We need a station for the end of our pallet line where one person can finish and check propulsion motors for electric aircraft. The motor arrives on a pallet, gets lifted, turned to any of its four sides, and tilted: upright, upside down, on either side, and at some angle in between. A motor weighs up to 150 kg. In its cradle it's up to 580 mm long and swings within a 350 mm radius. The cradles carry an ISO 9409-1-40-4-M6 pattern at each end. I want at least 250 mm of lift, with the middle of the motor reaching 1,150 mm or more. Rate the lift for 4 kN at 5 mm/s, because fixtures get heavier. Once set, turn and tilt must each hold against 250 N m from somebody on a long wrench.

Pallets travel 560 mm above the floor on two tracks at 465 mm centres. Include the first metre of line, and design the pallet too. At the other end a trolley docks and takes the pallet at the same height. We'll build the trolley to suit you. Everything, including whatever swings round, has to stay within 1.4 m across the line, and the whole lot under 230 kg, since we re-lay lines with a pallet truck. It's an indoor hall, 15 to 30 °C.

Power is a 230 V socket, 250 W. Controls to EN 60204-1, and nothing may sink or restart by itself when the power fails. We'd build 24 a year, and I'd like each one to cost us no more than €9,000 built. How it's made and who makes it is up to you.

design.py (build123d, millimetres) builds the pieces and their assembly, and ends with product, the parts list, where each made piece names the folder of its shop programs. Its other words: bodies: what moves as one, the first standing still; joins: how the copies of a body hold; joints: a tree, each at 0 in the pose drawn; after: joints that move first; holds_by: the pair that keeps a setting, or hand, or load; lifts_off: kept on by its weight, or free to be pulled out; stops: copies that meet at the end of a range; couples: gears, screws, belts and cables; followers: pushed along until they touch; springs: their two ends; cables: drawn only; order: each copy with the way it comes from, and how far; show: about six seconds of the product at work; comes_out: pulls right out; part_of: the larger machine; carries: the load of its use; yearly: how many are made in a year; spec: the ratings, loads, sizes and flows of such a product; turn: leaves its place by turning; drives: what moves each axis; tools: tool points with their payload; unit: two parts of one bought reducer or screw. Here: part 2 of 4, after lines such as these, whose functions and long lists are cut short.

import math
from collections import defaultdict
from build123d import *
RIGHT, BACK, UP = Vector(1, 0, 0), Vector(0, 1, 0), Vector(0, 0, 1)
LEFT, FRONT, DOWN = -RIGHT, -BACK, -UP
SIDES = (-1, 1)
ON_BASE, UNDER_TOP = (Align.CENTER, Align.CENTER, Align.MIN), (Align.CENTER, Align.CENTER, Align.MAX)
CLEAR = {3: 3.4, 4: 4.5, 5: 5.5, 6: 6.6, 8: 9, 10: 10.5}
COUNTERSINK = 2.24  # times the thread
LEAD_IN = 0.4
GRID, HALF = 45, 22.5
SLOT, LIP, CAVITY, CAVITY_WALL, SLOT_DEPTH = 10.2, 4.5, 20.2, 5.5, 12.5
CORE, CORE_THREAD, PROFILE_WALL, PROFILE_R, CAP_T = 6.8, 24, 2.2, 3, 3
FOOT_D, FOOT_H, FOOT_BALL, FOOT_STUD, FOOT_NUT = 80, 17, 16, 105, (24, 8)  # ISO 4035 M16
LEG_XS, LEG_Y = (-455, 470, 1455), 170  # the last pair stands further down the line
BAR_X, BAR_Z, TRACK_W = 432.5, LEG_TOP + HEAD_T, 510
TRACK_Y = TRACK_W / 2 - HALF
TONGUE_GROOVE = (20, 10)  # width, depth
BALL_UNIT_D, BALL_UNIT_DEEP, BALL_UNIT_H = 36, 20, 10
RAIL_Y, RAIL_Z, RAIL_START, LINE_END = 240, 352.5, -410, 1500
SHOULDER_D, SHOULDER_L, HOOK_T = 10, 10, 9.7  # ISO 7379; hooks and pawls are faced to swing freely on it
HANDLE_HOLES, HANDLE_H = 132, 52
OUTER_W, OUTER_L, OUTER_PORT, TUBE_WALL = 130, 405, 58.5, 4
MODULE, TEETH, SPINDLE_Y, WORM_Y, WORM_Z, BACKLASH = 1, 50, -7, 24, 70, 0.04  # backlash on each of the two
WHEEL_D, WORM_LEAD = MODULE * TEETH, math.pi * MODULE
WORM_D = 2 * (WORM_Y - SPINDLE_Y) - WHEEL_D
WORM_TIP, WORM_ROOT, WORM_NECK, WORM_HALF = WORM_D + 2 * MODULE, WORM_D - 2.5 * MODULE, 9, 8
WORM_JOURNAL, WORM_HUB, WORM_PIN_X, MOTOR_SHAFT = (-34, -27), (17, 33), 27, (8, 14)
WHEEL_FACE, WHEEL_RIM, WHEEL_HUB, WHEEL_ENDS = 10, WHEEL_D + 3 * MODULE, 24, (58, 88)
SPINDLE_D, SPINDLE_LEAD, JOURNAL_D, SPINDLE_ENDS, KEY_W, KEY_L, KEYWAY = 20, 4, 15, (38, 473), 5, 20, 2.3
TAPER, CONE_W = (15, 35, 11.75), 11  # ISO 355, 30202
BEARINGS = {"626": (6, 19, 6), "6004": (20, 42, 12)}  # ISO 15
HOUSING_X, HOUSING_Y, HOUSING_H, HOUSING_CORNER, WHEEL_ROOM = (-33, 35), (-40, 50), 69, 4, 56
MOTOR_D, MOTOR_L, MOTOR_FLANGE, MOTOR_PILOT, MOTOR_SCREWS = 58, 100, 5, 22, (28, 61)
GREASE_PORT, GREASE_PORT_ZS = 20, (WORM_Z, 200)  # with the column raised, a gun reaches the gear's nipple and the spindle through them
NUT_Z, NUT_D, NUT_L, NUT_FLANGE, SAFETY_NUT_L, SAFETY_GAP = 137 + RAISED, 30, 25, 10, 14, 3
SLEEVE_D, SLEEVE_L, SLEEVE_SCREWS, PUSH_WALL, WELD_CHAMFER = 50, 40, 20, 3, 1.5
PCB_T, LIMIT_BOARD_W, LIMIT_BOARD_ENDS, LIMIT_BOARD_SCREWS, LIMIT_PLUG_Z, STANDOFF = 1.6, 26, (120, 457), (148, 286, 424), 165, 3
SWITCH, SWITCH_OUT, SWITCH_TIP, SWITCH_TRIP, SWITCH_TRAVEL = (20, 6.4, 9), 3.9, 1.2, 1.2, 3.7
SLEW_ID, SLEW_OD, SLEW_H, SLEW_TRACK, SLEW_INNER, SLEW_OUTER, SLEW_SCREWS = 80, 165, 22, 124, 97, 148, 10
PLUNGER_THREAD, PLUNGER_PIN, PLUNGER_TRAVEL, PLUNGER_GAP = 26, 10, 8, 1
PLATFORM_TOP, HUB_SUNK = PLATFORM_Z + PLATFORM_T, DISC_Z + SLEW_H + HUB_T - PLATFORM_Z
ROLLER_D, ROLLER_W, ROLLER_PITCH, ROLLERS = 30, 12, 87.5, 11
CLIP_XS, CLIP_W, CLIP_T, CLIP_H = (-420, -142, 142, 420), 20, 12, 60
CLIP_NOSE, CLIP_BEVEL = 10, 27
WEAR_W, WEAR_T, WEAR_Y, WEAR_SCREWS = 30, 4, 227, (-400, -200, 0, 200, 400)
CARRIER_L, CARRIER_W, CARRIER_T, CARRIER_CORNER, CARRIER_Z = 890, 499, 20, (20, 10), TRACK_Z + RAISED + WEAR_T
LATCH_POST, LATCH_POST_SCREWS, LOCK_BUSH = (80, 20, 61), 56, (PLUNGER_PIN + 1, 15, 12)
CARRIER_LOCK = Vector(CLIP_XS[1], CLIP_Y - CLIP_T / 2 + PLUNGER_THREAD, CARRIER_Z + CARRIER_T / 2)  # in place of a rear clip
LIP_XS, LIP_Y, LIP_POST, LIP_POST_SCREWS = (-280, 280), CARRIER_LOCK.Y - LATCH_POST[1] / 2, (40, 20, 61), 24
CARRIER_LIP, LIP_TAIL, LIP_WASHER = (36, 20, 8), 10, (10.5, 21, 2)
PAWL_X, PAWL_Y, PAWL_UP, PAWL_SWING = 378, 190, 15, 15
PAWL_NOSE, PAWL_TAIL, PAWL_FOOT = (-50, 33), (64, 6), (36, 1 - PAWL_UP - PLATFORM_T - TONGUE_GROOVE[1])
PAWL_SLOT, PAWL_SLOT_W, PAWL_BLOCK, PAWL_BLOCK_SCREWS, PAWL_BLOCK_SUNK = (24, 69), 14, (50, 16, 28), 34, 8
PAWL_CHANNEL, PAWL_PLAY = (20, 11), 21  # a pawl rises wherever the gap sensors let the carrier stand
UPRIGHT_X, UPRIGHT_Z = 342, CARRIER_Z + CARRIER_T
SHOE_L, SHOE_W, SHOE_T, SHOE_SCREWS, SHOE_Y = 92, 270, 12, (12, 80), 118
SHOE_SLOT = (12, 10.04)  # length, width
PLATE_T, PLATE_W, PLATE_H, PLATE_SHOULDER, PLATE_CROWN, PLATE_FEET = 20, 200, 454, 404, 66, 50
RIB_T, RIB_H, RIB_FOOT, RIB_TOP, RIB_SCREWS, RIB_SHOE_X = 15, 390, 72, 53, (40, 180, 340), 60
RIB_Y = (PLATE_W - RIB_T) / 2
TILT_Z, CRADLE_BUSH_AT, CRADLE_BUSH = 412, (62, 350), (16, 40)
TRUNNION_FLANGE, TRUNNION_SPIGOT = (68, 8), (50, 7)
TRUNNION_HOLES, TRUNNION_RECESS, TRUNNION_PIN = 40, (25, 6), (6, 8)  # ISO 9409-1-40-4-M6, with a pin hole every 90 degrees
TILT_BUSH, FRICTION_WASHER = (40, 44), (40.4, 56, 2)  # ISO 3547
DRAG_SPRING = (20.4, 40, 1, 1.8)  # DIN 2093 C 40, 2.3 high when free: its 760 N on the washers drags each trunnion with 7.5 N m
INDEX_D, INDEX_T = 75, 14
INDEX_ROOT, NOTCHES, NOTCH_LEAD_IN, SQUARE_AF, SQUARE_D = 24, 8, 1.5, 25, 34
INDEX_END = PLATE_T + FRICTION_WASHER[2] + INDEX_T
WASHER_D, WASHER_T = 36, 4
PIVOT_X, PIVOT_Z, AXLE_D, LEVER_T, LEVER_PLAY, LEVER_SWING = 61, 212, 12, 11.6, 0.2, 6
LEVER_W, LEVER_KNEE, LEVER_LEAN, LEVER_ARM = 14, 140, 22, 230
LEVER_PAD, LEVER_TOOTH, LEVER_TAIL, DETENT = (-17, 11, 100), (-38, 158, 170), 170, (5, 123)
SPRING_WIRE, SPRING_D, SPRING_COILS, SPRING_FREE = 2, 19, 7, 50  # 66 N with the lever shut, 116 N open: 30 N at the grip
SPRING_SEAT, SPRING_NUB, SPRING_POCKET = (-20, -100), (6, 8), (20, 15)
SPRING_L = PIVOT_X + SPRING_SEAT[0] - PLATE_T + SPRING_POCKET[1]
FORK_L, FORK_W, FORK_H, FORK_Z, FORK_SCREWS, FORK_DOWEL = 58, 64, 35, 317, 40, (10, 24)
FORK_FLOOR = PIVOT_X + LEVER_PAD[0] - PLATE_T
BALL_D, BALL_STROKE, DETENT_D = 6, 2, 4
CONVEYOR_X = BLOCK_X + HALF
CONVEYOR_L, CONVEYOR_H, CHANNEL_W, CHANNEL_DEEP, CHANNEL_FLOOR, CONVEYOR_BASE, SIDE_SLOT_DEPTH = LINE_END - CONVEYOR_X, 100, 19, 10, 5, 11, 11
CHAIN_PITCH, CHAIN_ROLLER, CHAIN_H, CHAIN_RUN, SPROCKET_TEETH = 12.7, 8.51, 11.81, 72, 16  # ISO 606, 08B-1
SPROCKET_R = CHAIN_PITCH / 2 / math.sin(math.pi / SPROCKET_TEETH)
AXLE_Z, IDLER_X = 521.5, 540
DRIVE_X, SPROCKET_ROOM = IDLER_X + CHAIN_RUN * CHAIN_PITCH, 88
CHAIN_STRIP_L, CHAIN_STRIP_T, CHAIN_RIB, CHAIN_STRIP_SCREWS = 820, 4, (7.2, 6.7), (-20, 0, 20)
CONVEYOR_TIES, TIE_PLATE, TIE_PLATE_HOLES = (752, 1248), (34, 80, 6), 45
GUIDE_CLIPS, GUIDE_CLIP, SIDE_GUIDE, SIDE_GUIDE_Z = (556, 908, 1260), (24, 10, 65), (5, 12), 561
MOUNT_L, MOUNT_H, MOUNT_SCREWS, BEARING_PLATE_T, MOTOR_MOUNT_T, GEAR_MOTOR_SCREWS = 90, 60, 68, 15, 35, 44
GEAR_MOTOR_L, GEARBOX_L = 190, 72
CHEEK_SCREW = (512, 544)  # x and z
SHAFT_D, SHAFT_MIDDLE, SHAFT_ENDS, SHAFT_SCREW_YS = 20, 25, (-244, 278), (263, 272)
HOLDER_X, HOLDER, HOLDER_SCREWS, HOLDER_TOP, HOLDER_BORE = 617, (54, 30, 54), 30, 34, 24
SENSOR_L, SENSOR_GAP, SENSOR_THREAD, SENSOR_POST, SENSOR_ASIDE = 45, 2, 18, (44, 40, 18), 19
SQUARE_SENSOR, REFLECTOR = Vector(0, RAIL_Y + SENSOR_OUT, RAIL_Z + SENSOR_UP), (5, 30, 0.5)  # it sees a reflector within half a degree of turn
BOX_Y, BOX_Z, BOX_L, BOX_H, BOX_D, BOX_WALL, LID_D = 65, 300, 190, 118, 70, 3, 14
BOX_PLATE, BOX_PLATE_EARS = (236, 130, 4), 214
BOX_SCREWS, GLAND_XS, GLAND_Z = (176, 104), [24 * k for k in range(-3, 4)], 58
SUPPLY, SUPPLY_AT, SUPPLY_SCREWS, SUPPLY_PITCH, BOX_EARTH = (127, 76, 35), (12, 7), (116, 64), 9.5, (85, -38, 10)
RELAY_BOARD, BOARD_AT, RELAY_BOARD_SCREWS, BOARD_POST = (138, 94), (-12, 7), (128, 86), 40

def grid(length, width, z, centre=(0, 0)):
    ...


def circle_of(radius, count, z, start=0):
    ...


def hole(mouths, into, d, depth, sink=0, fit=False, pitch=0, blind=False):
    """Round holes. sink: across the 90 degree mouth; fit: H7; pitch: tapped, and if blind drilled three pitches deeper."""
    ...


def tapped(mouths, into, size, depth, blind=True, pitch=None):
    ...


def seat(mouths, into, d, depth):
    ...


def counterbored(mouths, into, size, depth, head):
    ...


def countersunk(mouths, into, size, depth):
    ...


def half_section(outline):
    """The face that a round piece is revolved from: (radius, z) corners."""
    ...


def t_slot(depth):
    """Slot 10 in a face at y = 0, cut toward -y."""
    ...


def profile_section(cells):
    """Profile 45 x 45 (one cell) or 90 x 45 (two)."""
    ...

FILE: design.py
def make_platform_clip():
    """It stands along y, and the bevel on its inner face, +z, leads a hoisted carrier in."""
    with BuildPart() as clip:
        with BuildSketch() as outline:
            with Locations((0, CLIP_H / 2)):
                Rectangle(CLIP_W, CLIP_H)
            fillet(outline.vertices().group_by(Axis.Y)[-1], 3)
        extrude(amount=CLIP_T / 2, both=True)
        with Locations(Location((0, CLIP_H - CLIP_NOSE, CLIP_T / 2), (-CLIP_BEVEL, 0, 0))):
            Box(2 * CLIP_W, 4 * CLIP_NOSE, CLIP_T, align=ON_BASE, mode=Mode.SUBTRACT)
        tapped([(0, 0, 0)], BACK, 6, 15)
    return clip.part


def make_latch_post():
    with BuildPart() as post:
        Box(*LATCH_POST, align=ON_BASE)
        tapped([(0, LATCH_POST[1] / 2, CARRIER_LOCK.Z - PLATFORM_TOP)], FRONT, 16, LATCH_POST[1], blind=False, pitch=1.5)
        tapped([(side * LATCH_POST_SCREWS / 2, 0, 0) for side in SIDES], UP, 8, 20)
    return post.part


def make_lip_post():
    with BuildPart() as post:
        Box(*LIP_POST, align=ON_BASE)
        tapped([(0, 0, LIP_POST[2])], DOWN, 8, 14)
        tapped([(side * LIP_POST_SCREWS / 2, 0, 0) for side in SIDES], UP, 6, 15)
    return post.part


def make_carrier_lip():
    """It turns about its origin, and x points over the carrier."""
    length, width, thick = CARRIER_LIP
    with BuildPart() as lip:
        with BuildSketch():
            with Locations((length / 2 - LIP_TAIL, 0)):
                RectangleRounded(length, width, 6)
        extrude(amount=thick)
        hole([(0, 0, thick)], DOWN, SHOULDER_D + 0.1, thick, fit=True)
    return lip.part


def make_stop_pawl():
    """It swings about its origin. Its heavy tail keeps the nose up in the carrier's way, and a push on the nose presses its heel on the platform.
    The conveyor's landing strip or a trolley's tongue lifts the foot, which sinks the nose; its belly then stops it."""
    belly = [Vector(x, -PAWL_UP).rotate(Axis.Z, -PAWL_SWING) for x in (-30, -6)]
    with BuildPart() as pawl:
        with BuildSketch() as outline:
            Polygon(PAWL_TAIL, PAWL_NOSE, (PAWL_NOSE[0], 14), *belly, (6, -PAWL_UP), (PAWL_SLOT[0] + 4, -PAWL_UP), PAWL_FOOT, (PAWL_TAIL[0], PAWL_FOOT[1] + TONGUE_GROOVE[1]), align=None)
            fillet(outline.vertices(), 1.5)
        extrude(amount=HOOK_T)
        hole([(0, 0, HOOK_T)], DOWN, SHOULDER_D + 0.1, HOOK_T, fit=True)
    return pawl.part


def make_pawl_block():
    with BuildPart() as block:
        Box(*PAWL_BLOCK, align=ON_BASE)
        tapped([(0, -PAWL_BLOCK[1] / 2, PAWL_UP)], BACK, 8, PAWL_BLOCK[1], blind=False)
        counterbored([(side * PAWL_BLOCK_SCREWS / 2, 0, PAWL_BLOCK[2]) for side in SIDES], DOWN, 6, PAWL_BLOCK[2], PAWL_BLOCK_SUNK)
    return block.part


# ---------------------------------------------------------------- carrier and uprights

def pawl_channels():
    """Open to the carrier's ends; a pawl's nose meets the closed end of each"""
    start = PAWL_X + PAWL_NOSE[0] - PAWL_PLAY
    length = CARRIER_L / 2 + 10 - start
    with BuildSketch() as channels:
        with Locations(*[(side * (start + length / 2), side * PAWL_Y) for side in SIDES]):
            RectangleRounded(length, PAWL_CHANNEL[0], 4.5)
    return channels.sketch


def make_carrier_plate():
    """Its slanted corners push the lock's sprung pin back as it rolls in."""
    quarter = [(CARRIER_L / 2, CARRIER_W / 2 - CARRIER_CORNER[1]), (CARRIER_L / 2 - CARRIER_CORNER[0], CARRIER_W / 2)]
    half = quarter + [(-x, y) for x, y in quarter[::-1]]
    with BuildPart() as plate:
        with BuildSketch():
            Polygon(*half, *[(-x, -y) for x, y in half], align=None)
        extrude(amount=CARRIER_T)
        extrude(pawl_channels(), PAWL_CHANNEL[1], mode=Mode.SUBTRACT)
        tapped([(a * (UPRIGHT_X + x), b * SHOE_Y, 0) for x in SHOE_SCREWS for a in SIDES for b in SIDES], UP, 8, CARRIER_T, blind=False)
        hole(grid(2 * UPRIGHT_X + SHOE_L, 2 * SHOE_Y, 0), UP, 10, CARRIER_T, fit=True)
        tapped([(x, side * WEAR_Y, 0) for x in WEAR_SCREWS for side in SIDES], UP, 4, 10)
        for side in SIDES:  # it locks either way round
            seat([(side * CARRIER_LOCK.X, side * CARRIER_W / 2, CARRIER_T / 2)], FRONT * side, LOCK_BUSH[1], LOCK_BUSH[2] + 1)
    return plate.part


LOCK_BUSH_OUTLINE = [(LOCK_BUSH[0] / 2 + 0.5, 0), (LOCK_BUSH[1] / 2 - 0.3, 0), (LOCK_BUSH[1] / 2 + 0.02, 1), (LOCK_BUSH[1] / 2 + 0.02, LOCK_BUSH[2]),
                     (LOCK_BUSH[0] / 2 + 0.5, LOCK_BUSH[2]), (LOCK_BUSH[0] / 2, LOCK_BUSH[2] - 0.5), (LOCK_BUSH[0] / 2, 0.5)]


def make_lock_bush():
    with BuildPart() as bush:
        revolve(half_section(LOCK_BUSH_OUTLINE), Axis.Z)
    return bush.part


def make_wear_strip():
    with BuildPart() as strip:
        Box(CARRIER_L, WEAR_W, WEAR_T, align=ON_BASE)
        countersunk([(x, 0, WEAR_T) for x in WEAR_SCREWS], DOWN, 4, WEAR_T)
    return strip.part


def shoe_underside():
    return [(x, side * y, 0) for x, y in ((PLATE_T / 2, PLATE_FEET), (RIB_SHOE_X, RIB_Y)) for side in SIDES]


def shoe_slot():
    """One locating pin stands in a hole, the other in this slot, which points at the first."""
    with BuildSketch() as slot:
        with Locations((SHOE_L / 2, SHOE_Y)):
            SlotOverall(*SHOE_SLOT, rotation=90)
    return slot.sketch


def make_upright_shoe():
    with BuildPart() as shoe:
        with BuildSketch():
            with Locations((SHOE_L / 2, 0)):
                RectangleRounded(SHOE_L, SHOE_W, 2)
        extrude(amount=SHOE_T)
        extrude(shoe_slot(), SHOE_T, mode=Mode.SUBTRACT)
        countersunk(shoe_underside(), UP, 8, SHOE_T)
        hole([(x, side * SHOE_Y, 0) for x in SHOE_SCREWS for side in SIDES], UP, CLEAR[8], SHOE_T)
        hole([(SHOE_L / 2, -SHOE_Y, 0)], UP, 10, SHOE_T, fit=True)
    return shoe.part


def upright_plate(side):
    """x lies across the track, y runs up from the carrier, z points outward. The cradle's bush lies to the rear."""
    edge = [(PLATE_W / 2, SHOE_T), (PLATE_W / 2, PLATE_SHOULDER), (PLATE_CROWN / 2, PLATE_H)]
    with BuildPart() as plate:
        with BuildSketch():
            Polygon(*edge, *[(-x, y) for x, y in edge[::-1]], align=None)
        extrude(amount=PLATE_T)
        seat([(0, TILT_Z, PLATE_T)], DOWN, TILT_BUSH[1], PLATE_T)
        if side > 0:
            hole([(0, PIVOT_Z + SPRING_SEAT[1], PLATE_T)], DOWN, *SPRING_POCKET)
        seat([(side * CRADLE_BUSH_AT[0], CRADLE_BUSH_AT[1], PLATE_T)], DOWN, CRADLE_BUSH[1], PLATE_T)
        counterbored([(x * RIB_Y, SHOE_T + y, 0) for x in SIDES for y in RIB_SCREWS], UP, 6, PLATE_T, 7)
        counterbored([(x * FORK_SCREWS / 2, FORK_Z + FORK_H / 2, 0) for x in SIDES], UP, 8, PLATE_T, 9)
        seat([(0, FORK_Z + FORK_H / 2, PLATE_T)], DOWN, FORK_DOWEL[0], FORK_DOWEL[1] / 2)
        tapped([(x * PLATE_FEET, SHOE_T, PLATE_T / 2) for x in SIDES], BACK, 8, 20)
    return plate.part


def make_left_upright_plate():
    return upright_plate(-1)


def make_right_upright_plate():
    return upright_plate(1)


def make_upright_rib():
    with BuildPart() as rib:
        with BuildSketch() as outline:
            Polygon((0, 0), (RIB_FOOT, 0), (RIB_TOP, RIB_H), (0, RIB_H), align=None)
            fillet(outline.vertices().group_by(Axis.Y)[-1].sort_by(Axis.X)[-1], 7)
        extrude(amount=RIB_T / 2, both=True)
        hole([(PIVOT_X - PLATE_T, PIVOT_Z - SHOE_T, RIB_T / 2)], DOWN, CLEAR[6], RIB_T)
        hole([(PIVOT_X - PLATE_T, PIVOT_Z - SHOE_T - 9, RIB_T / 2)], DOWN, 4, RIB_T)
        tapped([(0, y, 0) for y in RIB_SCREWS], RIGHT, 6, 14)
        tapped([(RIB_SHOE_X - PLATE_T, 0, 0)], BACK, 8, 20)
    return rib.part


LOCATING_PIN_OUTLINE = [(0, -28), (4.3, -28), (5.012, -26), (5.012, 0), (12, 0), (12, 8.5), (11.5, 9), (0, 9)]


def make_locating_pin():
    with BuildPart() as pin:
        revolve(half_section(LOCATING_PIN_OUTLINE), Axis.Z)
    return pin.part


CRADLE_BUSH_OUTLINE = [(CRADLE_BUSH[0] / 2 + 1, 0), (CRADLE_BUSH[1] / 2 - 0.5, 0), (CRADLE_BUSH[1] / 2 + 0.04, 1), (CRADLE_BUSH[1] / 2 + 0.04, PLATE_T),
                       (CRADLE_BUSH[0] / 2, PLATE_T), (CRADLE_BUSH[0] / 2, 1)]


def make_cradle_bush():
    with BuildPart() as bush:
        revolve(half_section(CRADLE_BUSH_OUTLINE), Axis.Z)
    return bush.part


TRUNNION_SHOULDER, JOURNAL_END, SQUARE_END, TRUNNION_END = -FRICTION_WASHER[2], INDEX_END - INDEX_T - 0.5, INDEX_END - 0.5, INDEX_END + DRAG_SPRING[3]
FLANGE_FACE = TRUNNION_SHOULDER - TRUNNION_FLANGE[1]
TRUNNION_FACE = FLANGE_FACE - TRUNNION_SPIGOT[1]
TRUNNION_OUTLINE = [(0, TRUNNION_FACE), (TRUNNION_SPIGOT[0] / 2 - 1, TRUNNION_FACE), (TRUNNION_SPIGOT[0] / 2, TRUNNION_FACE + 1), (TRUNNION_SPIGOT[0] / 2, FLANGE_FACE),
                    (TRUNNION_FLANGE[0] / 2 - 1, FLANGE_FACE), (TRUNNION_FLANGE[0] / 2, FLANGE_FACE + 1), (TRUNNION_FLANGE[0] / 2, TRUNNION_SHOULDER),
                    (TILT_BUSH[0] / 2 - 0.02, TRUNNION_SHOULDER), (TILT_BUSH[0] / 2 - 0.02, JOURNAL_END - LEAD_IN), (TILT_BUSH[0] / 2 - LEAD_IN, JOURNAL_END),
                    (SQUARE_D / 2, JOURNAL_END), (SQUARE_D / 2, SQUARE_END - 1), (SQUARE_D / 2 - 1, SQUARE_END),
                    (DRAG_SPRING[0] / 2 - 0.2, SQUARE_END), (DRAG_SPRING[0] / 2 - 0.2, TRUNNION_END), (0, TRUNNION_END)]


def make_trunnion():
    """z points outward from the upright's inner face. The cradle's adapter goes on the spigot, and its pins carry the torque.
    Pins, square and notches all repeat every 90 degrees, so the two index discs stand in phase however they are fitted."""
    with BuildPart() as trunnion:
        revolve(half_section(TRUNNION_OUTLINE), Axis.Z)
        with BuildSketch(Plane.XY.offset(JOURNAL_END)):
            Circle(SQUARE_D)
            Rectangle(SQUARE_AF - 0.06, SQUARE_AF - 0.06, mode=Mode.SUBTRACT)
        extrude(amount=SQUARE_END - JOURNAL_END, mode=Mode.SUBTRACT)
        tapped([(0, 0, TRUNNION_END)], DOWN, 8, 18)
        seat([(0, 0, TRUNNION_FACE)], UP, *TRUNNION_RECESS)
        tapped(circle_of(TRUNNION_HOLES / 2, 4, TRUNNION_FACE, 45), UP, 6, 9)
        seat(circle_of(TRUNNION_HOLES / 2, 4, TRUNNION_FACE), UP, *TRUNNION_PIN)
    return trunnion.part


def make_friction_washer():
    with BuildPart() as washer:
        with BuildSketch():
            Circle(FRICTION_WASHER[1] / 2)
            Circle(FRICTION_WASHER[0] / 2, mode=Mode.SUBTRACT)
        extrude(amount=FRICTION_WASHER[2])
    return washer.part


def index_notches():
    with BuildSketch() as notches:
        with PolarLocations(INDEX_ROOT + 10, NOTCHES):
            RectangleRounded(20, LEVER_T + LEVER_PLAY, 3.2)
    return notches.sketch


def make_index_disc():
    """The lever's tooth comes in from +z, where the notches are chamfered."""
    with BuildPart() as disc:
        with BuildSketch():
            Circle(INDEX_D / 2)
            Rectangle(SQUARE_AF, SQUARE_AF, mode=Mode.SUBTRACT)
        extrude(amount=INDEX_T)
        extrude(index_notches(), INDEX_T, mode=Mode.SUBTRACT)
        extrude(Plane.XY.offset(INDEX_T - NOTCH_LEAD_IN) * index_notches(), NOTCH_LEAD_IN, taper=-45, mode=Mode.SUBTRACT)
    return disc.part


def make_end_washer():
    with BuildPart() as washer:
        with BuildSketch():
            Circle(WASHER_D / 2)
            Circle(CLEAR[8] / 2, mode=Mode.SUBTRACT)
        extrude(amount=WASHER_T)
    return washer.part


LEVER_WAY = Vector(0, 1).rotate(Axis.Z, -LEVER_LEAN)
LEVER_END = Vector(0, LEVER_KNEE) + LEVER_WAY * LEVER_ARM


def make_tilt_lever():
    """It swings about its origin; x points outward. Its tooth enters the index disc, and its tail meets the plate when it is open."""
    swing = math.radians(LEVER_SWING)
    tail = ((PLATE_T - PIVOT_X + LEVER_W / 2 + LEVER_TAIL * math.sin(swing)) / math.cos(swing), -LEVER_TAIL)
    with BuildPart() as lever:
        with BuildSketch():
            Circle(15)
            SlotCenterPoint((tail[0] / 2, tail[1] / 2), tail, LEVER_W)
            Polygon((-10, 0), (10, 0), (LEVER_PAD[1], LEVER_PAD[2]), (LEVER_PAD[1], LEVER_TOOTH[2]), (LEVER_TOOTH[0], LEVER_TOOTH[2]),
                    (LEVER_TOOTH[0], LEVER_TOOTH[1]), (LEVER_PAD[0] - 3, LEVER_TOOTH[1] - 6), (LEVER_PAD[0], LEVER_KNEE + 2), (LEVER_PAD[0], LEVER_PAD[2]), align=None)
            with Locations(Location((0, LEVER_KNEE), -LEVER_LEAN)):
                Rectangle(LEVER_W, LEVER_ARM, align=(Align.CENTER, Align.MIN))
            with Locations(SPRING_SEAT):  # a seat for the spring, and a nub inside it
                RectangleRounded(12, SPRING_D + 5, 1.5, align=(Align.MIN, Align.CENTER))
                RectangleRounded(2 * SPRING_NUB[0], SPRING_NUB[1], 2)
        extrude(amount=LEVER_T)
        hole([(0, 0, LEVER_T)], DOWN, AXLE_D, LEVER_T, fit=True)
        hole([Vector(*DETENT, LEVER_T).rotate(Axis.Z, angle) for angle in (0, LEVER_SWING)], DOWN, DETENT_D, LEVER_T)
        tapped([LEVER_END + UP * (LEVER_T / 2)], -LEVER_WAY, 6, 14)
    return lever.part


def make_lever_spring():
    with BuildPart() as spring:
        with BuildSketch():
            Circle(SPRING_D / 2)
            Circle(SPRING_D / 2 - SPRING_WIRE, mode=Mode.SUBTRACT)
        extrude(amount=SPRING_L)
    return spring.part


def make_lever_fork():
    """z points outward from the plate. It carries the detent, and passes the lever's side load, 9 kN at 250 N m, to a dowel."""
    with BuildPart() as fork:
        Box(FORK_W, FORK_H, FORK_L, align=ON_BASE)
        with Locations((0, 0, FORK_FLOOR)):
            Box(LEVER_T + LEVER_PLAY, FORK_H, FORK_L, align=ON_BASE, mode=Mode.SUBTRACT)
        tapped([(side * FORK_SCREWS / 2, 0, 0) for side in SIDES], UP, 8, 16)
        seat([(0, 0, 0)], UP, FORK_DOWEL[0], FORK_DOWEL[1] / 2 + 0.2)
        tapped([(FORK_W / 2, PIVOT_Z + DETENT[1] - FORK_Z - FORK_H / 2, PIVOT_X + DETENT[0] - PLATE_T)], LEFT, 10, (FORK_W - LEVER_T - LEVER_PLAY) / 2, blind=False)
    return fork.part


AXLE_L = PLATE_W - 2 * RIB_T
AXLE_OUTLINE = [(0, 0), (AXLE_D / 2 - 0.5, 0), (AXLE_D / 2 - 0.05, 0.5), (AXLE_D / 2 - 0.05, AXLE_L - 0.5), (AXLE_D / 2 - 0.5, AXLE_L), (0, AXLE_L)]
AXLE_SPACER = (13, 16, (AXLE_L - LEVER_T) / 2 - 0.3)


def make_lever_axle():
    with BuildPart() as axle:
        revolve(half_section(AXLE_OUTLINE), Axis.Z)
        tapped([(0, 0, 0)], UP, 6, 12)
        tapped([(0, 0, AXLE_L)], DOWN, 6, 12)
    return axle.part


def make_axle_spacer():
    with BuildPart() as spacer:
        with BuildSketch():
            Circle(AXLE_SPACER[1] / 2)
            Circle(AXLE_SPACER[0] / 2, mode=Mode.SUBTRACT)
        extrude(amount=AXLE_SPACER[2])
    return spacer.part


# ---------------------------------------------------------------- conveyor

def conveyor_section():
    """y runs up from the rail's underside. The chain runs in the channel and returns through the middle room."""
    slot_y, floor = AXLE_Z - BAR_Z, CONVEYOR_H - CHANNEL_DEEP - CHANNEL_FLOOR
    room = HALF - CHANNEL_W / 2 - 4
    with BuildSketch() as section:
        with Locations((0, CONVEYOR_H / 2)):
            RectangleRounded(GRID, CONVEYOR_H, 1.5)
        with Locations((0, CONVEYOR_H)):
            Rectangle(CHANNEL_W, 2 * CHANNEL_DEEP, mode=Mode.SUBTRACT)
        with Locations(*[Location((side * HALF, slot_y), -90 * side) for side in SIDES]):
            add(t_slot(SIDE_SLOT_DEPTH), mode=Mode.SUBTRACT)
        with Locations((0, (CONVEYOR_BASE + floor) / 2)):  # rooms
            Rectangle(CHANNEL_W, floor - CONVEYOR_BASE, mode=Mode.SUBTRACT)
        for low, high in ((3, slot_y - CAVITY / 2 - 2.4), (slot_y + CAVITY / 2 + 2.4, CONVEYOR_H - 3)):
            with Locations(*[(side * (HALF + CHANNEL_W / 2) / 2, (low + high) / 2) for side in SIDES]):
                Rectangle(room, high - low, mode=Mode.SUBTRACT)
    return section.sketch


def sprocket_rooms():
    """The two ends of the channel's floor that are cut away, in x and z."""
    with BuildSketch() as rooms:
        with Locations((0, 0), (0, CONVEYOR_L)):
            RectangleRounded(CHANNEL_W, 2 * SPROCKET_ROOM, 7)
    return rooms.sketch


def conveyor_underside():
    return [CONVEYOR_X + HALF, *CONVEYOR_TIES, LEG_XS[2] - HALF, LEG_XS[2] + HALF]


def make_conveyor_rail():
    axis = AXLE_Z - BAR_Z
    with BuildPart() as rail:
        extrude(conveyor_section(), CONVEYOR_L)
        extrude(Plane.XZ.offset(CHANNEL_DEEP - CONVEYOR_H) * sprocket_rooms(), CHANNEL_FLOOR, mode=Mode.SUBTRACT)
        hole([(HALF, axis, IDLER_X - CONVEYOR_X)], LEFT, 10, GRID)
        hole([(HALF, axis, DRIVE_X - CONVEYOR_X)], LEFT, 26, GRID)  # the shaft shifts 3 each way with its plates, to set the chains' slack
        tapped([(0, 0, x - CONVEYOR_X) for x in conveyor_underside()], BACK, 8, CONVEYOR_BASE, blind=False)
        tapped([(0, CONVEYOR_H - CHANNEL_DEEP, CONVEYOR_L / 2 + x) for x in CHAIN_STRIP_SCREWS], FRONT, 3, CHANNEL_FLOOR, blind=False)
        for side in SIDES:  # a screw ties the two walls of each cheek beside the idler
            tapped([(side * HALF, CHEEK_SCREW[1] - BAR_Z, CHEEK_SCREW[0] - CONVEYOR_X)], LEFT * side, 4, HALF - CHANNEL_W / 2, blind=False)
    return rail.part


def make_conveyor_tie():
    with BuildPart() as tie:
        extrude(profile_section(1), TRACK_W - 2 * GRID)
    return tie.part


def make_tie_plate():
    with BuildPart() as plate:
        with BuildSketch():
            RectangleRounded(*TIE_PLATE[:2], 2)
        extrude(amount=TIE_PLATE[2])
        hole([(0, side * TIE_PLATE_HOLES / 2, TIE_PLATE[2]) for side in SIDES], DOWN, CLEAR[8], TIE_PLATE[2])
    return plate.part


def chain_strip_section():
    """The chain's rollers run on the rib, so that carrier and payload ask 215 N of the two chains, or 7 N m of their motor; dry and sliding, 18 N m."""
    with BuildSketch() as section:
        Rectangle(CHANNEL_W - 1, CHAIN_STRIP_T, align=(Align.CENTER, Align.MIN))
        Rectangle(*CHAIN_RIB, align=(Align.CENTER, Align.MIN))
    return section.sketch


def make_chain_strip():
    """It is screwed down at its middle only, so both ends are free to grow in the rail's channel, where the chain keeps them down."""
    with BuildPart() as strip:
        extrude(chain_strip_section(), CHAIN_STRIP_L / 2, both=True)
        countersunk([(0, CHAIN_RIB[1], z) for z in CHAIN_STRIP_SCREWS], FRONT, 3, CHAIN_RIB[1])
    return strip.part


def make_guide_clip():
    """Its origin lies on the rail's slot."""
    width, thick, height = GUIDE_CLIP
    with BuildPart() as clip:
        with BuildSketch():
            with Locations((0, SIDE_GUIDE_Z + SIDE_GUIDE[1] / 2 - AXLE_Z - height / 2)):
                RectangleRounded(width, height, 1.5)
        extrude(amount=thick)
        countersunk([(0, 0, thick)], DOWN, 8, thick)
        tapped([(0, SIDE_GUIDE_Z - AXLE_Z, 0)], UP, 4, 6.2)
    return clip.part


def make_side_guide():
    with BuildPart() as guide:
        Box(CONVEYOR_L, SIDE_GUIDE[1], SIDE_GUIDE[0], align=ON_BASE)
        countersunk([(x - CONVEYOR_X - CONVEYOR_L / 2, 0, SIDE_GUIDE[0]) for x in GUIDE_CLIPS], DOWN, 4, SIDE_GUIDE[0])
    return guide.part


def make_bearing_plate():
    _, outside, width = BEARINGS["6004"]
    with BuildPart() as plate:
        with BuildSketch():
            RectangleRounded(MOUNT_L, MOUNT_H, 6)
        extrude(amount=BEARING_PLATE_T)
        hole([(0, 0, BEARING_PLATE_T)], DOWN, outside - 6, BEARING_PLATE_T)
        seat([(0, 0, BEARING_PLATE_T)], DOWN, outside, width)
        hole([(side * MOUNT_SCREWS / 2, 0, BEARING_PLATE_T) for side in SIDES], DOWN, CLEAR[8], BEARING_PLATE_T)
    return plate.part


def make_motor_mount():
    with BuildPart() as mount:
        with BuildSketch():
            RectangleRounded(MOUNT_L, MOUNT_H, 6)
        extrude(amount=MOTOR_MOUNT_T)
        seat([(0, 0, MOTOR_MOUNT_T)], DOWN, 32, MOTOR_MOUNT_T)
        counterbored([(side * (MOUNT_SCREWS / 2 + 2), 0, MOTOR_MOUNT_T) for side in SIDES], DOWN, 8, MOTOR_MOUNT_T, 15)
        counterbored(circle_of(GEAR_MOTOR_SCREWS / 2, 4, 0, 45), UP, 5, MOTOR_MOUNT_T, 7)
        hole([(0, MOUNT_H / 2, y - TRACK_W / 2) for y in SHAFT_SCREW_YS], FRONT, 7, MOUNT_H / 2 - 15)  # for the set screws and their key
    return mount.part


SHAFT_SHOULDER = TRACK_Y - HALF - BEARING_PLATE_T
SHAFT_OUTLINE = [(0, SHAFT_ENDS[0]), (SHAFT_D / 2 - 1, SHAFT_ENDS[0]), (SHAFT_D / 2, SHAFT_ENDS[0] + 1), (SHAFT_D / 2, -SHAFT_SHOULDER), (SHAFT_MIDDLE / 2, -SHAFT_SHOULDER),
                 (SHAFT_MIDDLE / 2, SHAFT_SHOULDER), (SHAFT_D / 2, SHAFT_SHOULDER), (SHAFT_D / 2, SHAFT_ENDS[1] - 1), (SHAFT_D / 2 - 1, SHAFT_ENDS[1]), (0, SHAFT_ENDS[1])]
SHAFT_KEY = (6, 16, 3.5)  # DIN 6885: width, length, depth in the shaft


def shaft_keyseats():
    """In y and z."""
    with BuildSketch() as seats:
        with Locations((0, -TRACK_Y), (0, TRACK_Y)):
            SlotOverall(SHAFT_KEY[1], SHAFT_KEY[0], rotation=90)
    return seats.sketch


def make_drive_shaft():
    with BuildPart() as shaft:
        revolve(half_section(SHAFT_OUTLINE), Axis.Z)
        extrude(Plane.YZ.offset(SHAFT_D / 2) * shaft_keyseats(), -SHAFT_KEY[2], mode=Mode.SUBTRACT)
        seat([(0, 0, SHAFT_ENDS[1])], DOWN, 12, 22)
        tapped([(SHAFT_D / 2, 0, y) for y in SHAFT_SCREW_YS], LEFT, 6, 5, blind=False)
    return shaft.part


def make_sensor_holder():
    """It lies on the rail with y up and its origin on the slot."""
    length, thick, height = HOLDER
    with BuildPart() as holder:
        with BuildSketch():
            with Locations((0, HOLDER_TOP - height / 2)):
                RectangleRounded(length, height, 2)
        extrude(amount=thick)
        counterbored([(side * HOLDER_SCREWS / 2, 0, thick) for side in SIDES], DOWN, 8, thick, 5)
        tapped([(0, HOLDER_TOP, thick / 2)], FRONT, 12, SENSOR_THREAD, blind=False, pitch=1)
        hole([(0, HOLDER_TOP - height, thick / 2)], BACK, 13, height - SENSOR_THREAD)
        hole([(-HOLDER_SCREWS / 2, HOLDER_BORE, thick)], DOWN, 6, 8)
    return holder.part


def make_sensor_post():
    """It lies on a profile with y up and its origin on the slot, and holds a sensor that looks upward."""
    length, height, thick = SENSOR_POST
    with BuildPart() as post:
        with BuildSketch():
            with Locations((SENSOR_ASIDE / 2, 0)):
                RectangleRounded(length, height, 3)
        extrude(amount=thick)
        counterbored([(0, 0, thick)], DOWN, 8, thick, 8)
        tapped([(SENSOR_ASIDE, height / 2, thick / 2)], FRONT, 12, SENSOR_THREAD, blind=False, pitch=1)
        hole([(SENSOR_ASIDE, -height / 2, thick / 2)], BACK, 13, height - SENSOR_THREAD)
    return post.part


# ---------------------------------------------------------------- controller

def supply_screws(z):
    return grid(*SUPPLY_SCREWS, z, SUPPLY_AT)


def board_screws(z, centre=(0, 0)):
    return [(centre[0] + k * RELAY_BOARD_SCREWS[0] / 2, centre[1] + side * RELAY_BOARD_SCREWS[1] / 2, z) for k in (-1, 0, 1) for side in SIDES]


def floor_screws(z):
    return supply_screws(z) + board_screws(z, BOARD_AT)


def box_plate_ears(z):
    return [(side * BOX_PLATE_EARS / 2, RAIL_Z - BOX_Z, z) for side in SIDES]

def make_box_plate():
    length, height, thick = BOX_PLATE
    with BuildPart() as plate:
        with BuildSketch():
            with Locations((0, (height - BOX_H) / 2)):
                RectangleRounded(length, height, 4)
        extrude(amount=-thick)
        hole(box_plate_ears(0), DOWN, CLEAR[8], thick)
        countersunk(grid(*BOX_SCREWS, -thick), UP, 5, thick)
        countersunk(floor_screws(-thick), UP, 3, thick)
    return plate.part


def make_relay_board():
    with BuildPart() as board:
        Box(*RELAY_BOARD, PCB_T, align=ON_BASE)
        hole(board_screws(PCB_T), DOWN, 3.2, PCB_T)
    return board.part


# ---------------------------------------------------------------- bought parts

def turned(outline):
    with BuildPart() as part:
        revolve(half_section(outline), Axis.Z)
    return part.part


def ring(inside, outside, length):
    return turned([(inside / 2, 0), (outside / 2, 0), (outside / 2, length), (inside / 2, length)])


CAP_HEAD = {3: (5.5, 2.5), 4: (7, 3), 5: (8.5, 4), 6: (10, 5), 8: (13, 6), 10: (16, 8)}  # across, key
BUTTON_HEAD = {3: (5.7, 2), 4: (7.6, 2.5), 5: (9.5, 3), 6: (10.5, 4), 8: (14, 5)}
FLAT_KEY = {3: 2, 4: 2.5, 5: 3, 6: 4, 8: 5}
SCREW_NAMES = {"ISO4762": "Cap screw", "ISO7380": "Button screw", "ISO10642": "Countersunk screw"}
CAP, BUTTON, FLAT = SCREW_NAMES


def make_screw(standard, size, length):
    r, tip = size / 2, min(0.1 * size, 0.6)
    shank = [(0, -length), (r - tip, -length), (r, tip - length)]
    if standard == CAP:
        (across, key), top = CAP_HEAD[size], size
        head = [(r, 0), (across / 2, 0), (across / 2, 0.9 * top), (0.45 * across, top)]
    elif standard == BUTTON:
        (across, key), top = BUTTON_HEAD[size], 0.55 * size
        head = [(r, 0), (across / 2, 0), (across / 2, 0.15 * top), (0.42 * across, 0.58 * top), (0.24 * across, top)]
    else:
        key, top = FLAT_KEY[size], 0
        head = [(r, r - COUNTERSINK * r), (COUNTERSINK * r, 0)]
    with BuildPart() as screw:
        revolve(half_section([*shank, *head, (0, top)]), Axis.Z)
        with BuildSketch(Plane.XY.offset(top)):
            RegularPolygon(key / 2, 6, major_radius=False)
        extrude(amount=-0.35 * size, mode=Mode.SUBTRACT)
    return screw.part


def make_worm_pin():
    return turned([(0.9, 0), (1.25, 0), (1.52, 0.5), (1.52, 11.5), (1.25, 12), (0.9, 12)])


def make_fork_dowel():
    r, length = FORK_DOWEL[0] / 2 + 0.006, FORK_DOWEL[1]  # m6, driven into the plate with retaining compound
    return turned([(0, 0), (r - 1, 0), (r, 1), (r, length - 1), (r - 1, length), (0, length)])


def make_column_grommet():
    return turned([(2.1, -1), (4.5, -1), (4.5, 0), (3.5, 0), (3.5, TUBE_WALL), (5.5, TUBE_WALL), (5.5, TUBE_WALL + 1.5), (2.1, TUBE_WALL + 1.5)])


def make_set_screw():
    return turned([(0, -6), (2.4, -6), (3, -5.4), (3, 0), (1.5, 0), (1.5, -2.3), (0, -2.3)])


def make_shoulder_screw():
    """ISO 7379."""
    with BuildPart() as screw:
        revolve(half_section([(0, -13), (3.4, -13), (4, -12.4), (4, 0), (SHOULDER_D / 2, 0), (SHOULDER_D / 2, SHOULDER_L), (8, SHOULDER_L), (8, SHOULDER_L + 7), (0, SHOULDER_L + 7)]), Axis.Z)
        with BuildSketch(Plane.XY.offset(SHOULDER_L + 7)):
            RegularPolygon(2.5, 6, major_radius=False)
        extrude(amount=-4.2, mode=Mode.SUBTRACT)
    return screw.part


def make_hammer_nut():
    """Its shoulders bear under the lips on z = 0, and the slot runs along x."""
    length, width, thick, bevel, rib = 19.5, 9.8, 6, 2.5, 2.5
    side = [(length / 2, 0), (length / 2, bevel - thick), (length / 2 - bevel, -thick)]
    with BuildPart() as nut:
        with BuildSketch(Plane.YZ):
            Polygon(*[(-x, y) for x, y in side], *side[::-1], align=None)
        extrude(amount=width / 2, both=True)
        for across, height, mode in ((length, -thick, Mode.INTERSECT), (width, rib, Mode.ADD)):
            with BuildSketch() as plan:
                Rectangle(width, across)
                fillet([v for v in plan.vertices() if v.X * v.Y > 0], 0.48 * width)  # lets it turn one way
            extrude(amount=height, mode=mode)
        Cylinder(4, 4 * thick, mode=Mode.SUBTRACT)
    return nut.part


def make_end_cap():
    with BuildPart() as cap:
        with BuildSketch():
            RectangleRounded(GRID, GRID, PROFILE_R)
        extrude(amount=CAP_T)
        with PolarLocations(0, 3, angular_range=180):  # crush ribs, 7.3 across when new and drawn as they sit
            Box(CORE, 0.8, 12, align=UNDER_TOP)
    return cap.part


def make_foot_nut():
    across, height = FOOT_NUT
    with BuildPart() as nut:
        revolve(half_section([(8, 0), (across / 2, 0), (across / 2 + 2, 1.6), (across / 2 + 2, height - 1.6), (across / 2, height), (8, height)]), Axis.Z)
        with BuildSketch():
            RegularPolygon(across / 2, 6, major_radius=False)
        extrude(amount=height, mode=Mode.INTERSECT)
    return nut.part


def make_foot_stud():
    with BuildPart() as stud:
        revolve(half_section([(0, 11), (5, 11), (5, FOOT_H + 1), (8, FOOT_H + 2), (8, FOOT_STUD - 1), (7, FOOT_STUD), (0, FOOT_STUD)]), Axis.Z)
        with Locations((0, 0, 11)):
            Sphere(FOOT_BALL / 2)
        with Locations((0, 9, FOOT_H + 10), (0, -9, FOOT_H + 10)):  # spanner flats
            Box(16, 4, 10, mode=Mode.SUBTRACT)
    return stud.part


def make_foot_base():
    with BuildPart() as base:
        with BuildSketch(Plane.XZ):
            with BuildLine():
                Polyline((13, FOOT_H - 1), (0, FOOT_H - 1), (0, 0), (FOOT_D / 2, 0), (FOOT_D / 2, 5))
                ThreePointArc((FOOT_D / 2, 5), (FOOT_D / 2 - 1.5, 8.8), (FOOT_D / 2 - 5, 11))
                Line((FOOT_D / 2 - 5, 11), (13, FOOT_H - 1))
            make_face()
        revolve(axis=Axis.Z)
        with Locations((0, 0, 11)):
            Sphere(FOOT_BALL / 2 + 0.02, mode=Mode.SUBTRACT)
    return base.part


def make_ball_unit():
    with BuildPart() as unit:
        revolve(half_section([(0, -BALL_UNIT_DEEP), (BALL_UNIT_D / 2 - 0.02, -BALL_UNIT_DEEP), (BALL_UNIT_D / 2 - 0.02, 0), (22, 0), (22, 2.5), (17, 3), (11, 6), (0, 6)]), Axis.Z)
        with Locations((0, 0, BALL_UNIT_H - 11)):
            Sphere(11)
    return unit.part


def make_bow_handle():
    half = HANDLE_HOLES / 2
    with BuildPart() as handle:
        with BuildSketch(Plane.XZ) as side:
            Polygon((-half - 12, 0), (-half + 14, 0), (-half + 22, HANDLE_H - 13), (half - 22, HANDLE_H - 13), (half - 14, 0), (half + 12, 0), (half + 12, 10), (half - 6, HANDLE_H),
                    (-half + 6, HANDLE_H), (-half - 12, 10), align=None)
            fillet([v for v in side.vertices() if v.Y > 20], 8)
        extrude(amount=12.5, both=True)
        counterbored([(x, 0, HANDLE_H) for x in (-half, half)], DOWN, 8, HANDLE_H, HANDLE_H - 8)
    return handle.part


def make_platform_grip():
    return turned([(0, 0), (7, 0), (8.8, 54), (7.8, 56), (0, 56)])


def make_grip_stud():
    with BuildPart() as stud:
        revolve(half_section([(0, -11), (4, -11), (4, 0), (9, 0), (9, 2), (5, 2), (5, 14), (0, 14)]), Axis.Z)
        with BuildSketch(Plane.XY.offset(2)):
            RegularPolygon(6.5, 6, major_radius=False)
        extrude(amount=7)
    return stud.part


def make_lever_grip():
    return turned([(0, -12), (3, -12), (3, 0), (8, 0), (10.5, 94), (8, 100), (0, 100)])


def make_track_roller():
    """Its stud's shoulder lies on z = 0."""
    r = ROLLER_D / 2
    return turned([(0, -12), (4, -12), (4, 0), (7, 0), (7, 2), (r - 1, 2), (r, 3), (r, ROLLER_W + 1), (r - 1, ROLLER_W + 2), (0, ROLLER_W + 2)])


def bearing_ring(number, outer):
    """The balls are drawn as a ridge on the inner ring."""
    bore, outside, width = BEARINGS[number]
    split, ridge, gap = bore / 2 + 0.16 * (outside - bore), 0.12 * (outside - bore), 0.03 * outer
    track = [(split + gap * 8, 0), (split + gap * 8, width / 2 - ridge + gap * 7), (split + ridge + gap, width / 2), (split + gap * 8, width / 2 + ridge - gap * 7), (split + gap * 8, width)]
    edge = (outside if outer else bore) / 2
    return turned([*track, (edge, width), (edge, 0)])


def make_taper_cup():
    return turned([(13.2, 0), (TAPER[1] / 2, 0), (TAPER[1] / 2, 10), (15.6, 10)])


def make_taper_cone():
    front = TAPER[2] - CONE_W
    return turned([(TAPER[0] / 2, front), (11, front), (11, 1.2), (13.46, 1.2), (15.57, 10), (12.5, 10.6), (12.5, TAPER[2]), (TAPER[0] / 2, TAPER[2])])


def make_grease_nipple():
    """DIN 71412 A, M6."""
    with BuildPart() as nipple:
        revolve(half_section([(1.25, 3), (1.25, -5.5), (2.4, -5.5), (3, -4.9), (3, 3), (2.45, 4.4), (2.45, 5.8), (3.25, 6.8), (3.25, 7.9), (1.6, 10.5), (0, 10.5), (0, 3)]), Axis.Z)
        with BuildSketch():
            RegularPolygon(3.5, 6, major_radius=False, rotation=30)
            Circle(1.25, mode=Mode.SUBTRACT)
        extrude(amount=3)
    return nipple.part


def make_port_plug():
    r = GREASE_PORT / 2
    return turned([(r - 2, -1), (r + 1, -1), (r + 1, 0), (r, 0), (r, TUBE_WALL), (r + 2, TUBE_WALL), (r + 1.5, TUBE_WALL + 1.2), (0, TUBE_WALL + 1.2), (0, TUBE_WALL), (r - 2, TUBE_WALL)])


def make_lock_nut():
    with BuildPart() as nut:
        revolve(half_section([(JOURNAL_D / 2, 0), (12.5, 0), (12.5, 4), (10.5, 5), (JOURNAL_D / 2, 5)]), Axis.Z)
        with PolarLocations(12.5, 4):
            Box(4, 4, 12, mode=Mode.SUBTRACT)
    return nut.part


def make_key(width, length):
    """DIN 6885 A. It lies along y."""
    with BuildPart() as key:
        with BuildSketch():
            SlotOverall(length, width, rotation=90)
        extrude(amount=width)
    return key.part


WORM_OUTLINE = [(0, WORM_JOURNAL[0]), (2.6, WORM_JOURNAL[0]), (3.004, WORM_JOURNAL[0] + 0.4), (3.004, WORM_JOURNAL[1]), (WORM_NECK / 2, WORM_JOURNAL[1]),
                (WORM_NECK / 2, -WORM_HALF), (WORM_TIP / 2, -WORM_HALF), (WORM_TIP / 2, WORM_HALF), (WORM_NECK / 2, WORM_HALF), (WORM_NECK / 2, WORM_HUB[0]),
                (WORM_TIP / 2, WORM_HUB[0]), (WORM_TIP / 2, WORM_HUB[1]), (0, WORM_HUB[1])]
WORM_GAP = WORM_LEAD / 2 + BACKLASH - 2.5 * MODULE * math.tan(math.radians(20))  # the groove's width at its root


def make_worm():
    """One right-hand start, 20 degree flanks."""
    turns, flare = math.ceil(WORM_HALF / WORM_LEAD) + 1, (WORM_TIP - WORM_ROOT + 1) / 2 * math.tan(math.radians(20))
    groove = half_section([(WORM_ROOT / 2, -WORM_GAP / 2), (WORM_TIP / 2 + 0.5, -WORM_GAP / 2 - flare), (WORM_TIP / 2 + 0.5, WORM_GAP / 2 + flare), (WORM_ROOT / 2, WORM_GAP / 2)])
    one_turn = Solid.sweep(groove.face(), Edge.make_helix(WORM_LEAD, WORM_LEAD, WORM_D / 2), is_frenet=True)
    with BuildPart() as worm:
        revolve(half_section(WORM_OUTLINE), Axis.Z)
        for k in range(-turns, turns - 1):
            add(one_turn.moved(Pos(0, 0, k * WORM_LEAD)), mode=Mode.SUBTRACT)
        seat([(0, 0, WORM_HUB[1])], DOWN, MOTOR_SHAFT[0], MOTOR_SHAFT[1] - 1)
        hole([(0, WORM_TIP / 2, WORM_PIN_X)], FRONT, 3, WORM_TIP)
    return worm.part


def wheel_section():
    """The involute teeth, with one tooth on +y."""
    angle = math.radians(20)
    base, root, tip = WHEEL_D / 2 * math.cos(angle), WHEEL_D / 2 - 1.25 * MODULE, WHEEL_RIM / 2
    involute = lambda a: math.tan(a) - a
    half = lambda r: math.degrees(math.pi / 2 / TEETH - BACKLASH / WHEEL_D + involute(angle) - involute(math.acos(min(base / r, 1))))
    spot = lambda r, a: Vector(0, r).rotate(Axis.Z, a)
    radii, step = (root, (root + tip) / 2, tip), 360 / TEETH
    with BuildSketch() as section:
        with BuildLine():
            for k in range(TEETH):
                ThreePointArc(*[spot(r, k * step - half(r)) for r in radii])
                Line(spot(tip, k * step - half(tip)), spot(tip, k * step + half(tip)))
                ThreePointArc(*[spot(r, k * step + half(r)) for r in radii[::-1]])
                Line(spot(root, k * step + half(root)), spot(root, (k + 1) * step - half(root)))
        make_face()
    return section.face()


def make_worm_wheel():
    """Its origin lies in the middle of the teeth. They are sunk with a hob like the worm, and bear along a line with 220 MPa at 4 kN.
    Of that form only the throat is drawn"""
    twist = math.degrees(WHEEL_FACE * MODULE / WORM_D / (WHEEL_D / 2))
    start = wheel_section().moved(Location((0, 0, -WHEEL_FACE / 2), (0, 0, -twist / 2)))
    with BuildPart() as wheel:
        add(Solid.extrude_linear_with_rotation(start, (0, 0, -WHEEL_FACE / 2), (0, 0, WHEEL_FACE), twist))
        Torus(WORM_Y - SPINDLE_Y, WORM_D / 2 - MODULE, mode=Mode.SUBTRACT)
        with Locations((0, 0, WHEEL_ENDS[0] - WORM_Z)):
            Cylinder(WHEEL_HUB / 2, WHEEL_ENDS[1] - WHEEL_ENDS[0], align=ON_BASE)
        hole([(0, 0, WHEEL_ENDS[1] - WORM_Z)], DOWN, JOURNAL_D, WHEEL_ENDS[1] - WHEEL_ENDS[0], fit=True)
        with Locations((0, -KEY_W / 2, WHEEL_ENDS[0] - WORM_Z)):
            Box(JOURNAL_D / 2 + KEYWAY, KEY_W, WHEEL_ENDS[1] - WHEEL_ENDS[0], align=Align.MIN, mode=Mode.SUBTRACT)  # DIN 6885
    return wheel.part


def make_spindle():
    shoulder = WHEEL_ENDS[1] + CONE_W
    with BuildPart() as spindle:
        revolve(half_section([(0, SPINDLE_ENDS[0]), (JOURNAL_D / 2, SPINDLE_ENDS[0]), (JOURNAL_D / 2, shoulder), (9.5, shoulder), (9.5, shoulder + 2), (SPINDLE_D / 2, shoulder + 3),
                              (SPINDLE_D / 2, SPINDLE_ENDS[1] - 2), (SPINDLE_D / 2 - 2, SPINDLE_ENDS[1]), (0, SPINDLE_ENDS[1])]), Axis.Z)
        with BuildSketch(Plane.YZ.offset(JOURNAL_D / 2)):
            with Locations((0, sum(WHEEL_ENDS) / 2)):
                SlotOverall(KEY_L, KEY_W, rotation=90)
        extrude(amount=-3, mode=Mode.SUBTRACT)
    return spindle.part


def make_spindle_nut():
    r = SPINDLE_D / 2 + 0.03
    with BuildPart() as nut:
        revolve(half_section([(r, 0), (SLEEVE_D / 2, 0), (SLEEVE_D / 2, NUT_FLANGE), (NUT_D / 2 - 0.02, NUT_FLANGE), (NUT_D / 2 - 0.02, NUT_FLANGE + NUT_L), (r, NUT_FLANGE + NUT_L)]), Axis.Z)
        hole(circle_of(SLEEVE_SCREWS, 4, 0, 45), UP, CLEAR[5], NUT_FLANGE)
        hole(circle_of(12.6, 2, 0), UP, 3, 8)
    return nut.part


def make_safety_nut():
    """It follows the main nut unloaded, keyed to it by two pins. Both ride on the spindle's thread, which is drawn plain"""
    with BuildPart() as nut:
        add(ring(SPINDLE_D + 0.06, NUT_D, SAFETY_NUT_L))
        with Locations(*circle_of(12.6, 2, SAFETY_NUT_L)):
            Cylinder(1.5, SAFETY_GAP + 4, align=ON_BASE)
    return nut.part


def armature(length, shaft, end):
    """A motor's rotor, as an outline: the shaft stands out on +z."""
    return [(0, 10 - length), (shaft / 2, 10 - length), (shaft / 2, 20 - length), (17, 20 - length), (17, -16), (shaft / 2, -16), (shaft / 2, end), (0, end)]


def motor_room(length, shaft):
    return half_section([(r + 0.03 * bool(r), z) for r, z in armature(length, shaft, 10)])


def make_lift_motor():
    with BuildPart() as motor:
        with BuildSketch():
            RectangleRounded(MOTOR_SCREWS[0] + 8, MOTOR_SCREWS[1] + 8, 4)
        extrude(amount=-MOTOR_FLANGE)
        revolve(half_section([(0, 1.5), (MOTOR_PILOT / 2 - 0.02, 1.5), (MOTOR_PILOT / 2 - 0.02, 0), (MOTOR_D / 2, 0), (MOTOR_D / 2, 3 - MOTOR_L), (MOTOR_D / 2 - 3, -MOTOR_L), (0, -MOTOR_L)]), Axis.Z)
        revolve(motor_room(MOTOR_L, MOTOR_SHAFT[0]), Axis.Z, mode=Mode.SUBTRACT)
        hole(grid(*MOTOR_SCREWS, 0), DOWN, CLEAR[4], MOTOR_FLANGE)
    return motor.part


def make_lift_motor_shaft():
    with BuildPart() as shaft:
        revolve(half_section(armature(MOTOR_L, *MOTOR_SHAFT)), Axis.Z)
        hole([(0, MOTOR_SHAFT[0], HOUSING_X[1] - WORM_PIN_X)], FRONT, 3, 2 * MOTOR_SHAFT[0])
    return shaft.part


def make_gear_motor():
    with BuildPart() as motor:
        revolve(half_section([(0, 4), (15.98, 4), (15.98, 0), (28, 0), (28, -GEARBOX_L), (26, -GEARBOX_L), (26, -GEAR_MOTOR_L), (0, -GEAR_MOTOR_L)]), Axis.Z)
        revolve(motor_room(GEAR_MOTOR_L, 12), Axis.Z, mode=Mode.SUBTRACT)
        hole(circle_of(GEAR_MOTOR_SCREWS / 2, 4, 0, 45), DOWN, 5, 10)
    return motor.part


def make_gear_motor_shaft():
    with BuildPart() as shaft:
        revolve(half_section(armature(GEAR_MOTOR_L, 12, 32)), Axis.Z)
        with Locations((5, -6, 7)):
            Box(2, 12, 25, align=Align.MIN, mode=Mode.SUBTRACT)
    return shaft.part


def make_slew_ring(outer):
    p, h, c = SLEW_TRACK / 2, 6.2, SLEW_H / 2
    with BuildPart() as part:
        if outer:
            revolve(half_section([(p + 0.25, 0), (SLEW_OD / 2, 0), (SLEW_OD / 2, SLEW_H), (p + 0.25, SLEW_H), (p + 0.25, c + h - 0.2), (p + 0.05 + h, c), (p + 0.25, c - h + 0.2)]), Axis.Z)
            hole(circle_of(SLEW_OUTER / 2, SLEW_SCREWS, SLEW_H), DOWN, CLEAR[5], SLEW_H)
            hole(circle_of(SLEW_OUTER / 2, SLEW_SCREWS, SLEW_H), DOWN, 9.5, 5.4)
        else:
            revolve(half_section([(SLEW_ID / 2, 0), (p - 0.25, 0), (p - 0.25, c - h), (p, c - h), (p + h, c), (p, c + h), (p - 0.25, c + h), (p - 0.25, SLEW_H), (SLEW_ID / 2, SLEW_H)]), Axis.Z)
            hole(circle_of(SLEW_INNER / 2, SLEW_SCREWS, SLEW_H), DOWN, 5, SLEW_H)
    return part.part


def make_plunger_body():
    with BuildPart() as body:
        Cylinder(8, PLUNGER_THREAD, align=UNDER_TOP)
        with BuildSketch():
            RegularPolygon(9.5, 6, major_radius=False)
        extrude(amount=8)
        Cylinder(PLUNGER_PIN / 2 + 0.03, 4 * PLUNGER_THREAD, mode=Mode.SUBTRACT)
    return body.part


def make_plunger_pin():
    tip, r = -PLUNGER_THREAD - PLUNGER_TRAVEL, PLUNGER_PIN / 2
    return turned([(0, tip), (r - 0.8, tip), (r, tip + 0.8), (r, 8), (9.6, 8), (9.6, 17), (14.5, 24), (15.5, 27), (14.4, 31), (9, 35.5), (0, 37)])


def make_tilt_bush():
    """The locked 250 N m pushes the index disc sideways with 7.5 kN, which is 65 MPa at the edge of a lining that bears 250."""
    inside, outside = TILT_BUSH[0] / 2, TILT_BUSH[1] / 2 + 0.02
    return turned([(inside, 0), (outside - LEAD_IN, 0), (outside, 1), (outside, PLATE_T - 1), (outside - LEAD_IN, PLATE_T), (inside, PLATE_T)])


def make_drag_spring():
    """Drawn as it sits."""
    inside, outside, thick, height = DRAG_SPRING
    return turned([(outside / 2, 0), (outside / 2, thick), (inside / 2, height), (inside / 2, height - thick)])


def make_detent_body():
    return turned([(0, -19), (4.2, -19), (5, -18.2), (5, -0.8), (4.2, 0), (2.95, 0), (2.95, -0.36), (BALL_D / 2 + 0.05, -0.36), (BALL_D / 2 + 0.05, -11.8), (0, -11.8)])


def make_detent_ball():
    with BuildPart() as ball:
        Sphere(BALL_D / 2)
    return ball.part


def make_limit_switch():
    with BuildPart() as switch:
        Box(*SWITCH, align=ON_BASE)
        hole([(0, 0, SWITCH[2])], DOWN, 2 * SWITCH_TIP + 0.1, 5.5)
    return switch.part


def make_switch_button():
    with BuildPart() as button:
        with Locations((0, 0, SWITCH[2] + SWITCH_OUT - SWITCH_TIP)):
            Sphere(SWITCH_TIP)
            Cylinder(SWITCH_TIP, 4.5, align=UNDER_TOP)
    return button.part


def make_sensor():
    """Its face lies on z = 0."""
    return turned([(0, 0), (6, 0), (6, -SENSOR_L), (5, -SENSOR_L), (5, -SENSOR_L - 16), (3, -SENSOR_L - 20), (0, -SENSOR_L - 20)])


def make_reflector():
    with BuildPart() as strip:
        Box(*REFLECTOR, align=ON_BASE)
    return strip.part


def sprocket_plate():
    """08B-1, with a gap on +x."""
    seat_r, flank, t = 0.505 * CHAIN_ROLLER, 0.12 * CHAIN_ROLLER * (SPROCKET_TEETH + 2), math.radians(70 - 45 / SPROCKET_TEETH)
    end = Vector(SPROCKET_R - seat_r * math.cos(t), seat_r * math.sin(t))
    centre = Vector(SPROCKET_R - (seat_r + flank) * math.cos(t), (seat_r + flank) * math.sin(t))
    on, tip = (centre + (end - centre).rotate(Axis.Z, angle) for angle in (8, 16))
    low = lambda p: Vector(p.X, -p.Y)
    with BuildSketch() as gap:
        with BuildLine():
            ThreePointArc(end, (SPROCKET_R - seat_r, 0), low(end))
            ThreePointArc(low(end), low(on), low(tip))
            Polyline(low(tip), low(tip) + RIGHT * 4, tip + RIGHT * 4, tip)
            ThreePointArc(tip, on, end)
        make_face()
    with BuildSketch() as plate:
        Circle(SPROCKET_R + 2.5)
        with PolarLocations(0, SPROCKET_TEETH):
            add(gap.sketch, mode=Mode.SUBTRACT)
    return plate.sketch


def make_drive_sprocket():
    with BuildPart() as sprocket:
        extrude(sprocket_plate(), 3.6, both=True)
        Cylinder(20, CHANNEL_W - 0.4)
        Cylinder(SHAFT_D / 2, CHANNEL_W, mode=Mode.SUBTRACT)
        Box(SHAFT_D / 2 + 2.8, SHAFT_KEY[0], CHANNEL_W, align=(Align.MIN, Align.CENTER, Align.CENTER), mode=Mode.SUBTRACT)
    return sprocket.part


def idler_sleeve(play):
    half = CHANNEL_W / 2
    return [(4.1, -half), (9 + play, -half), (9 + play, -3), (12 + play, 0), (9 + play, 3), (9 + play, half), (4.1, half)]


def make_idler_sprocket():
    with BuildPart() as sprocket:
        extrude(sprocket_plate(), 3.6, both=True)
        Cylinder(20, 12)
        revolve(half_section(idler_sleeve(0.04)), Axis.Z, mode=Mode.SUBTRACT)
        Cylinder(5, CHANNEL_W, mode=Mode.SUBTRACT)
    return sprocket.part


def chain_link(outer):
    with BuildPart() as link:
        for z in (-6.475, 6.475) if outer else (-4.76, 4.76):
            with BuildSketch(Plane.XY.offset(z)):
                SlotCenterToCenter(CHAIN_PITCH, CHAIN_H)
            extrude(amount=0.775 if outer else 0.885, both=True)
        with GridLocations(CHAIN_PITCH, 0, 2, 1):
            if outer:
                Cylinder(2.22, 17)
            else:
                Cylinder(CHAIN_ROLLER / 2, 7.75)
                Cylinder(2.26, 17, mode=Mode.SUBTRACT)
    return link.part.solid()
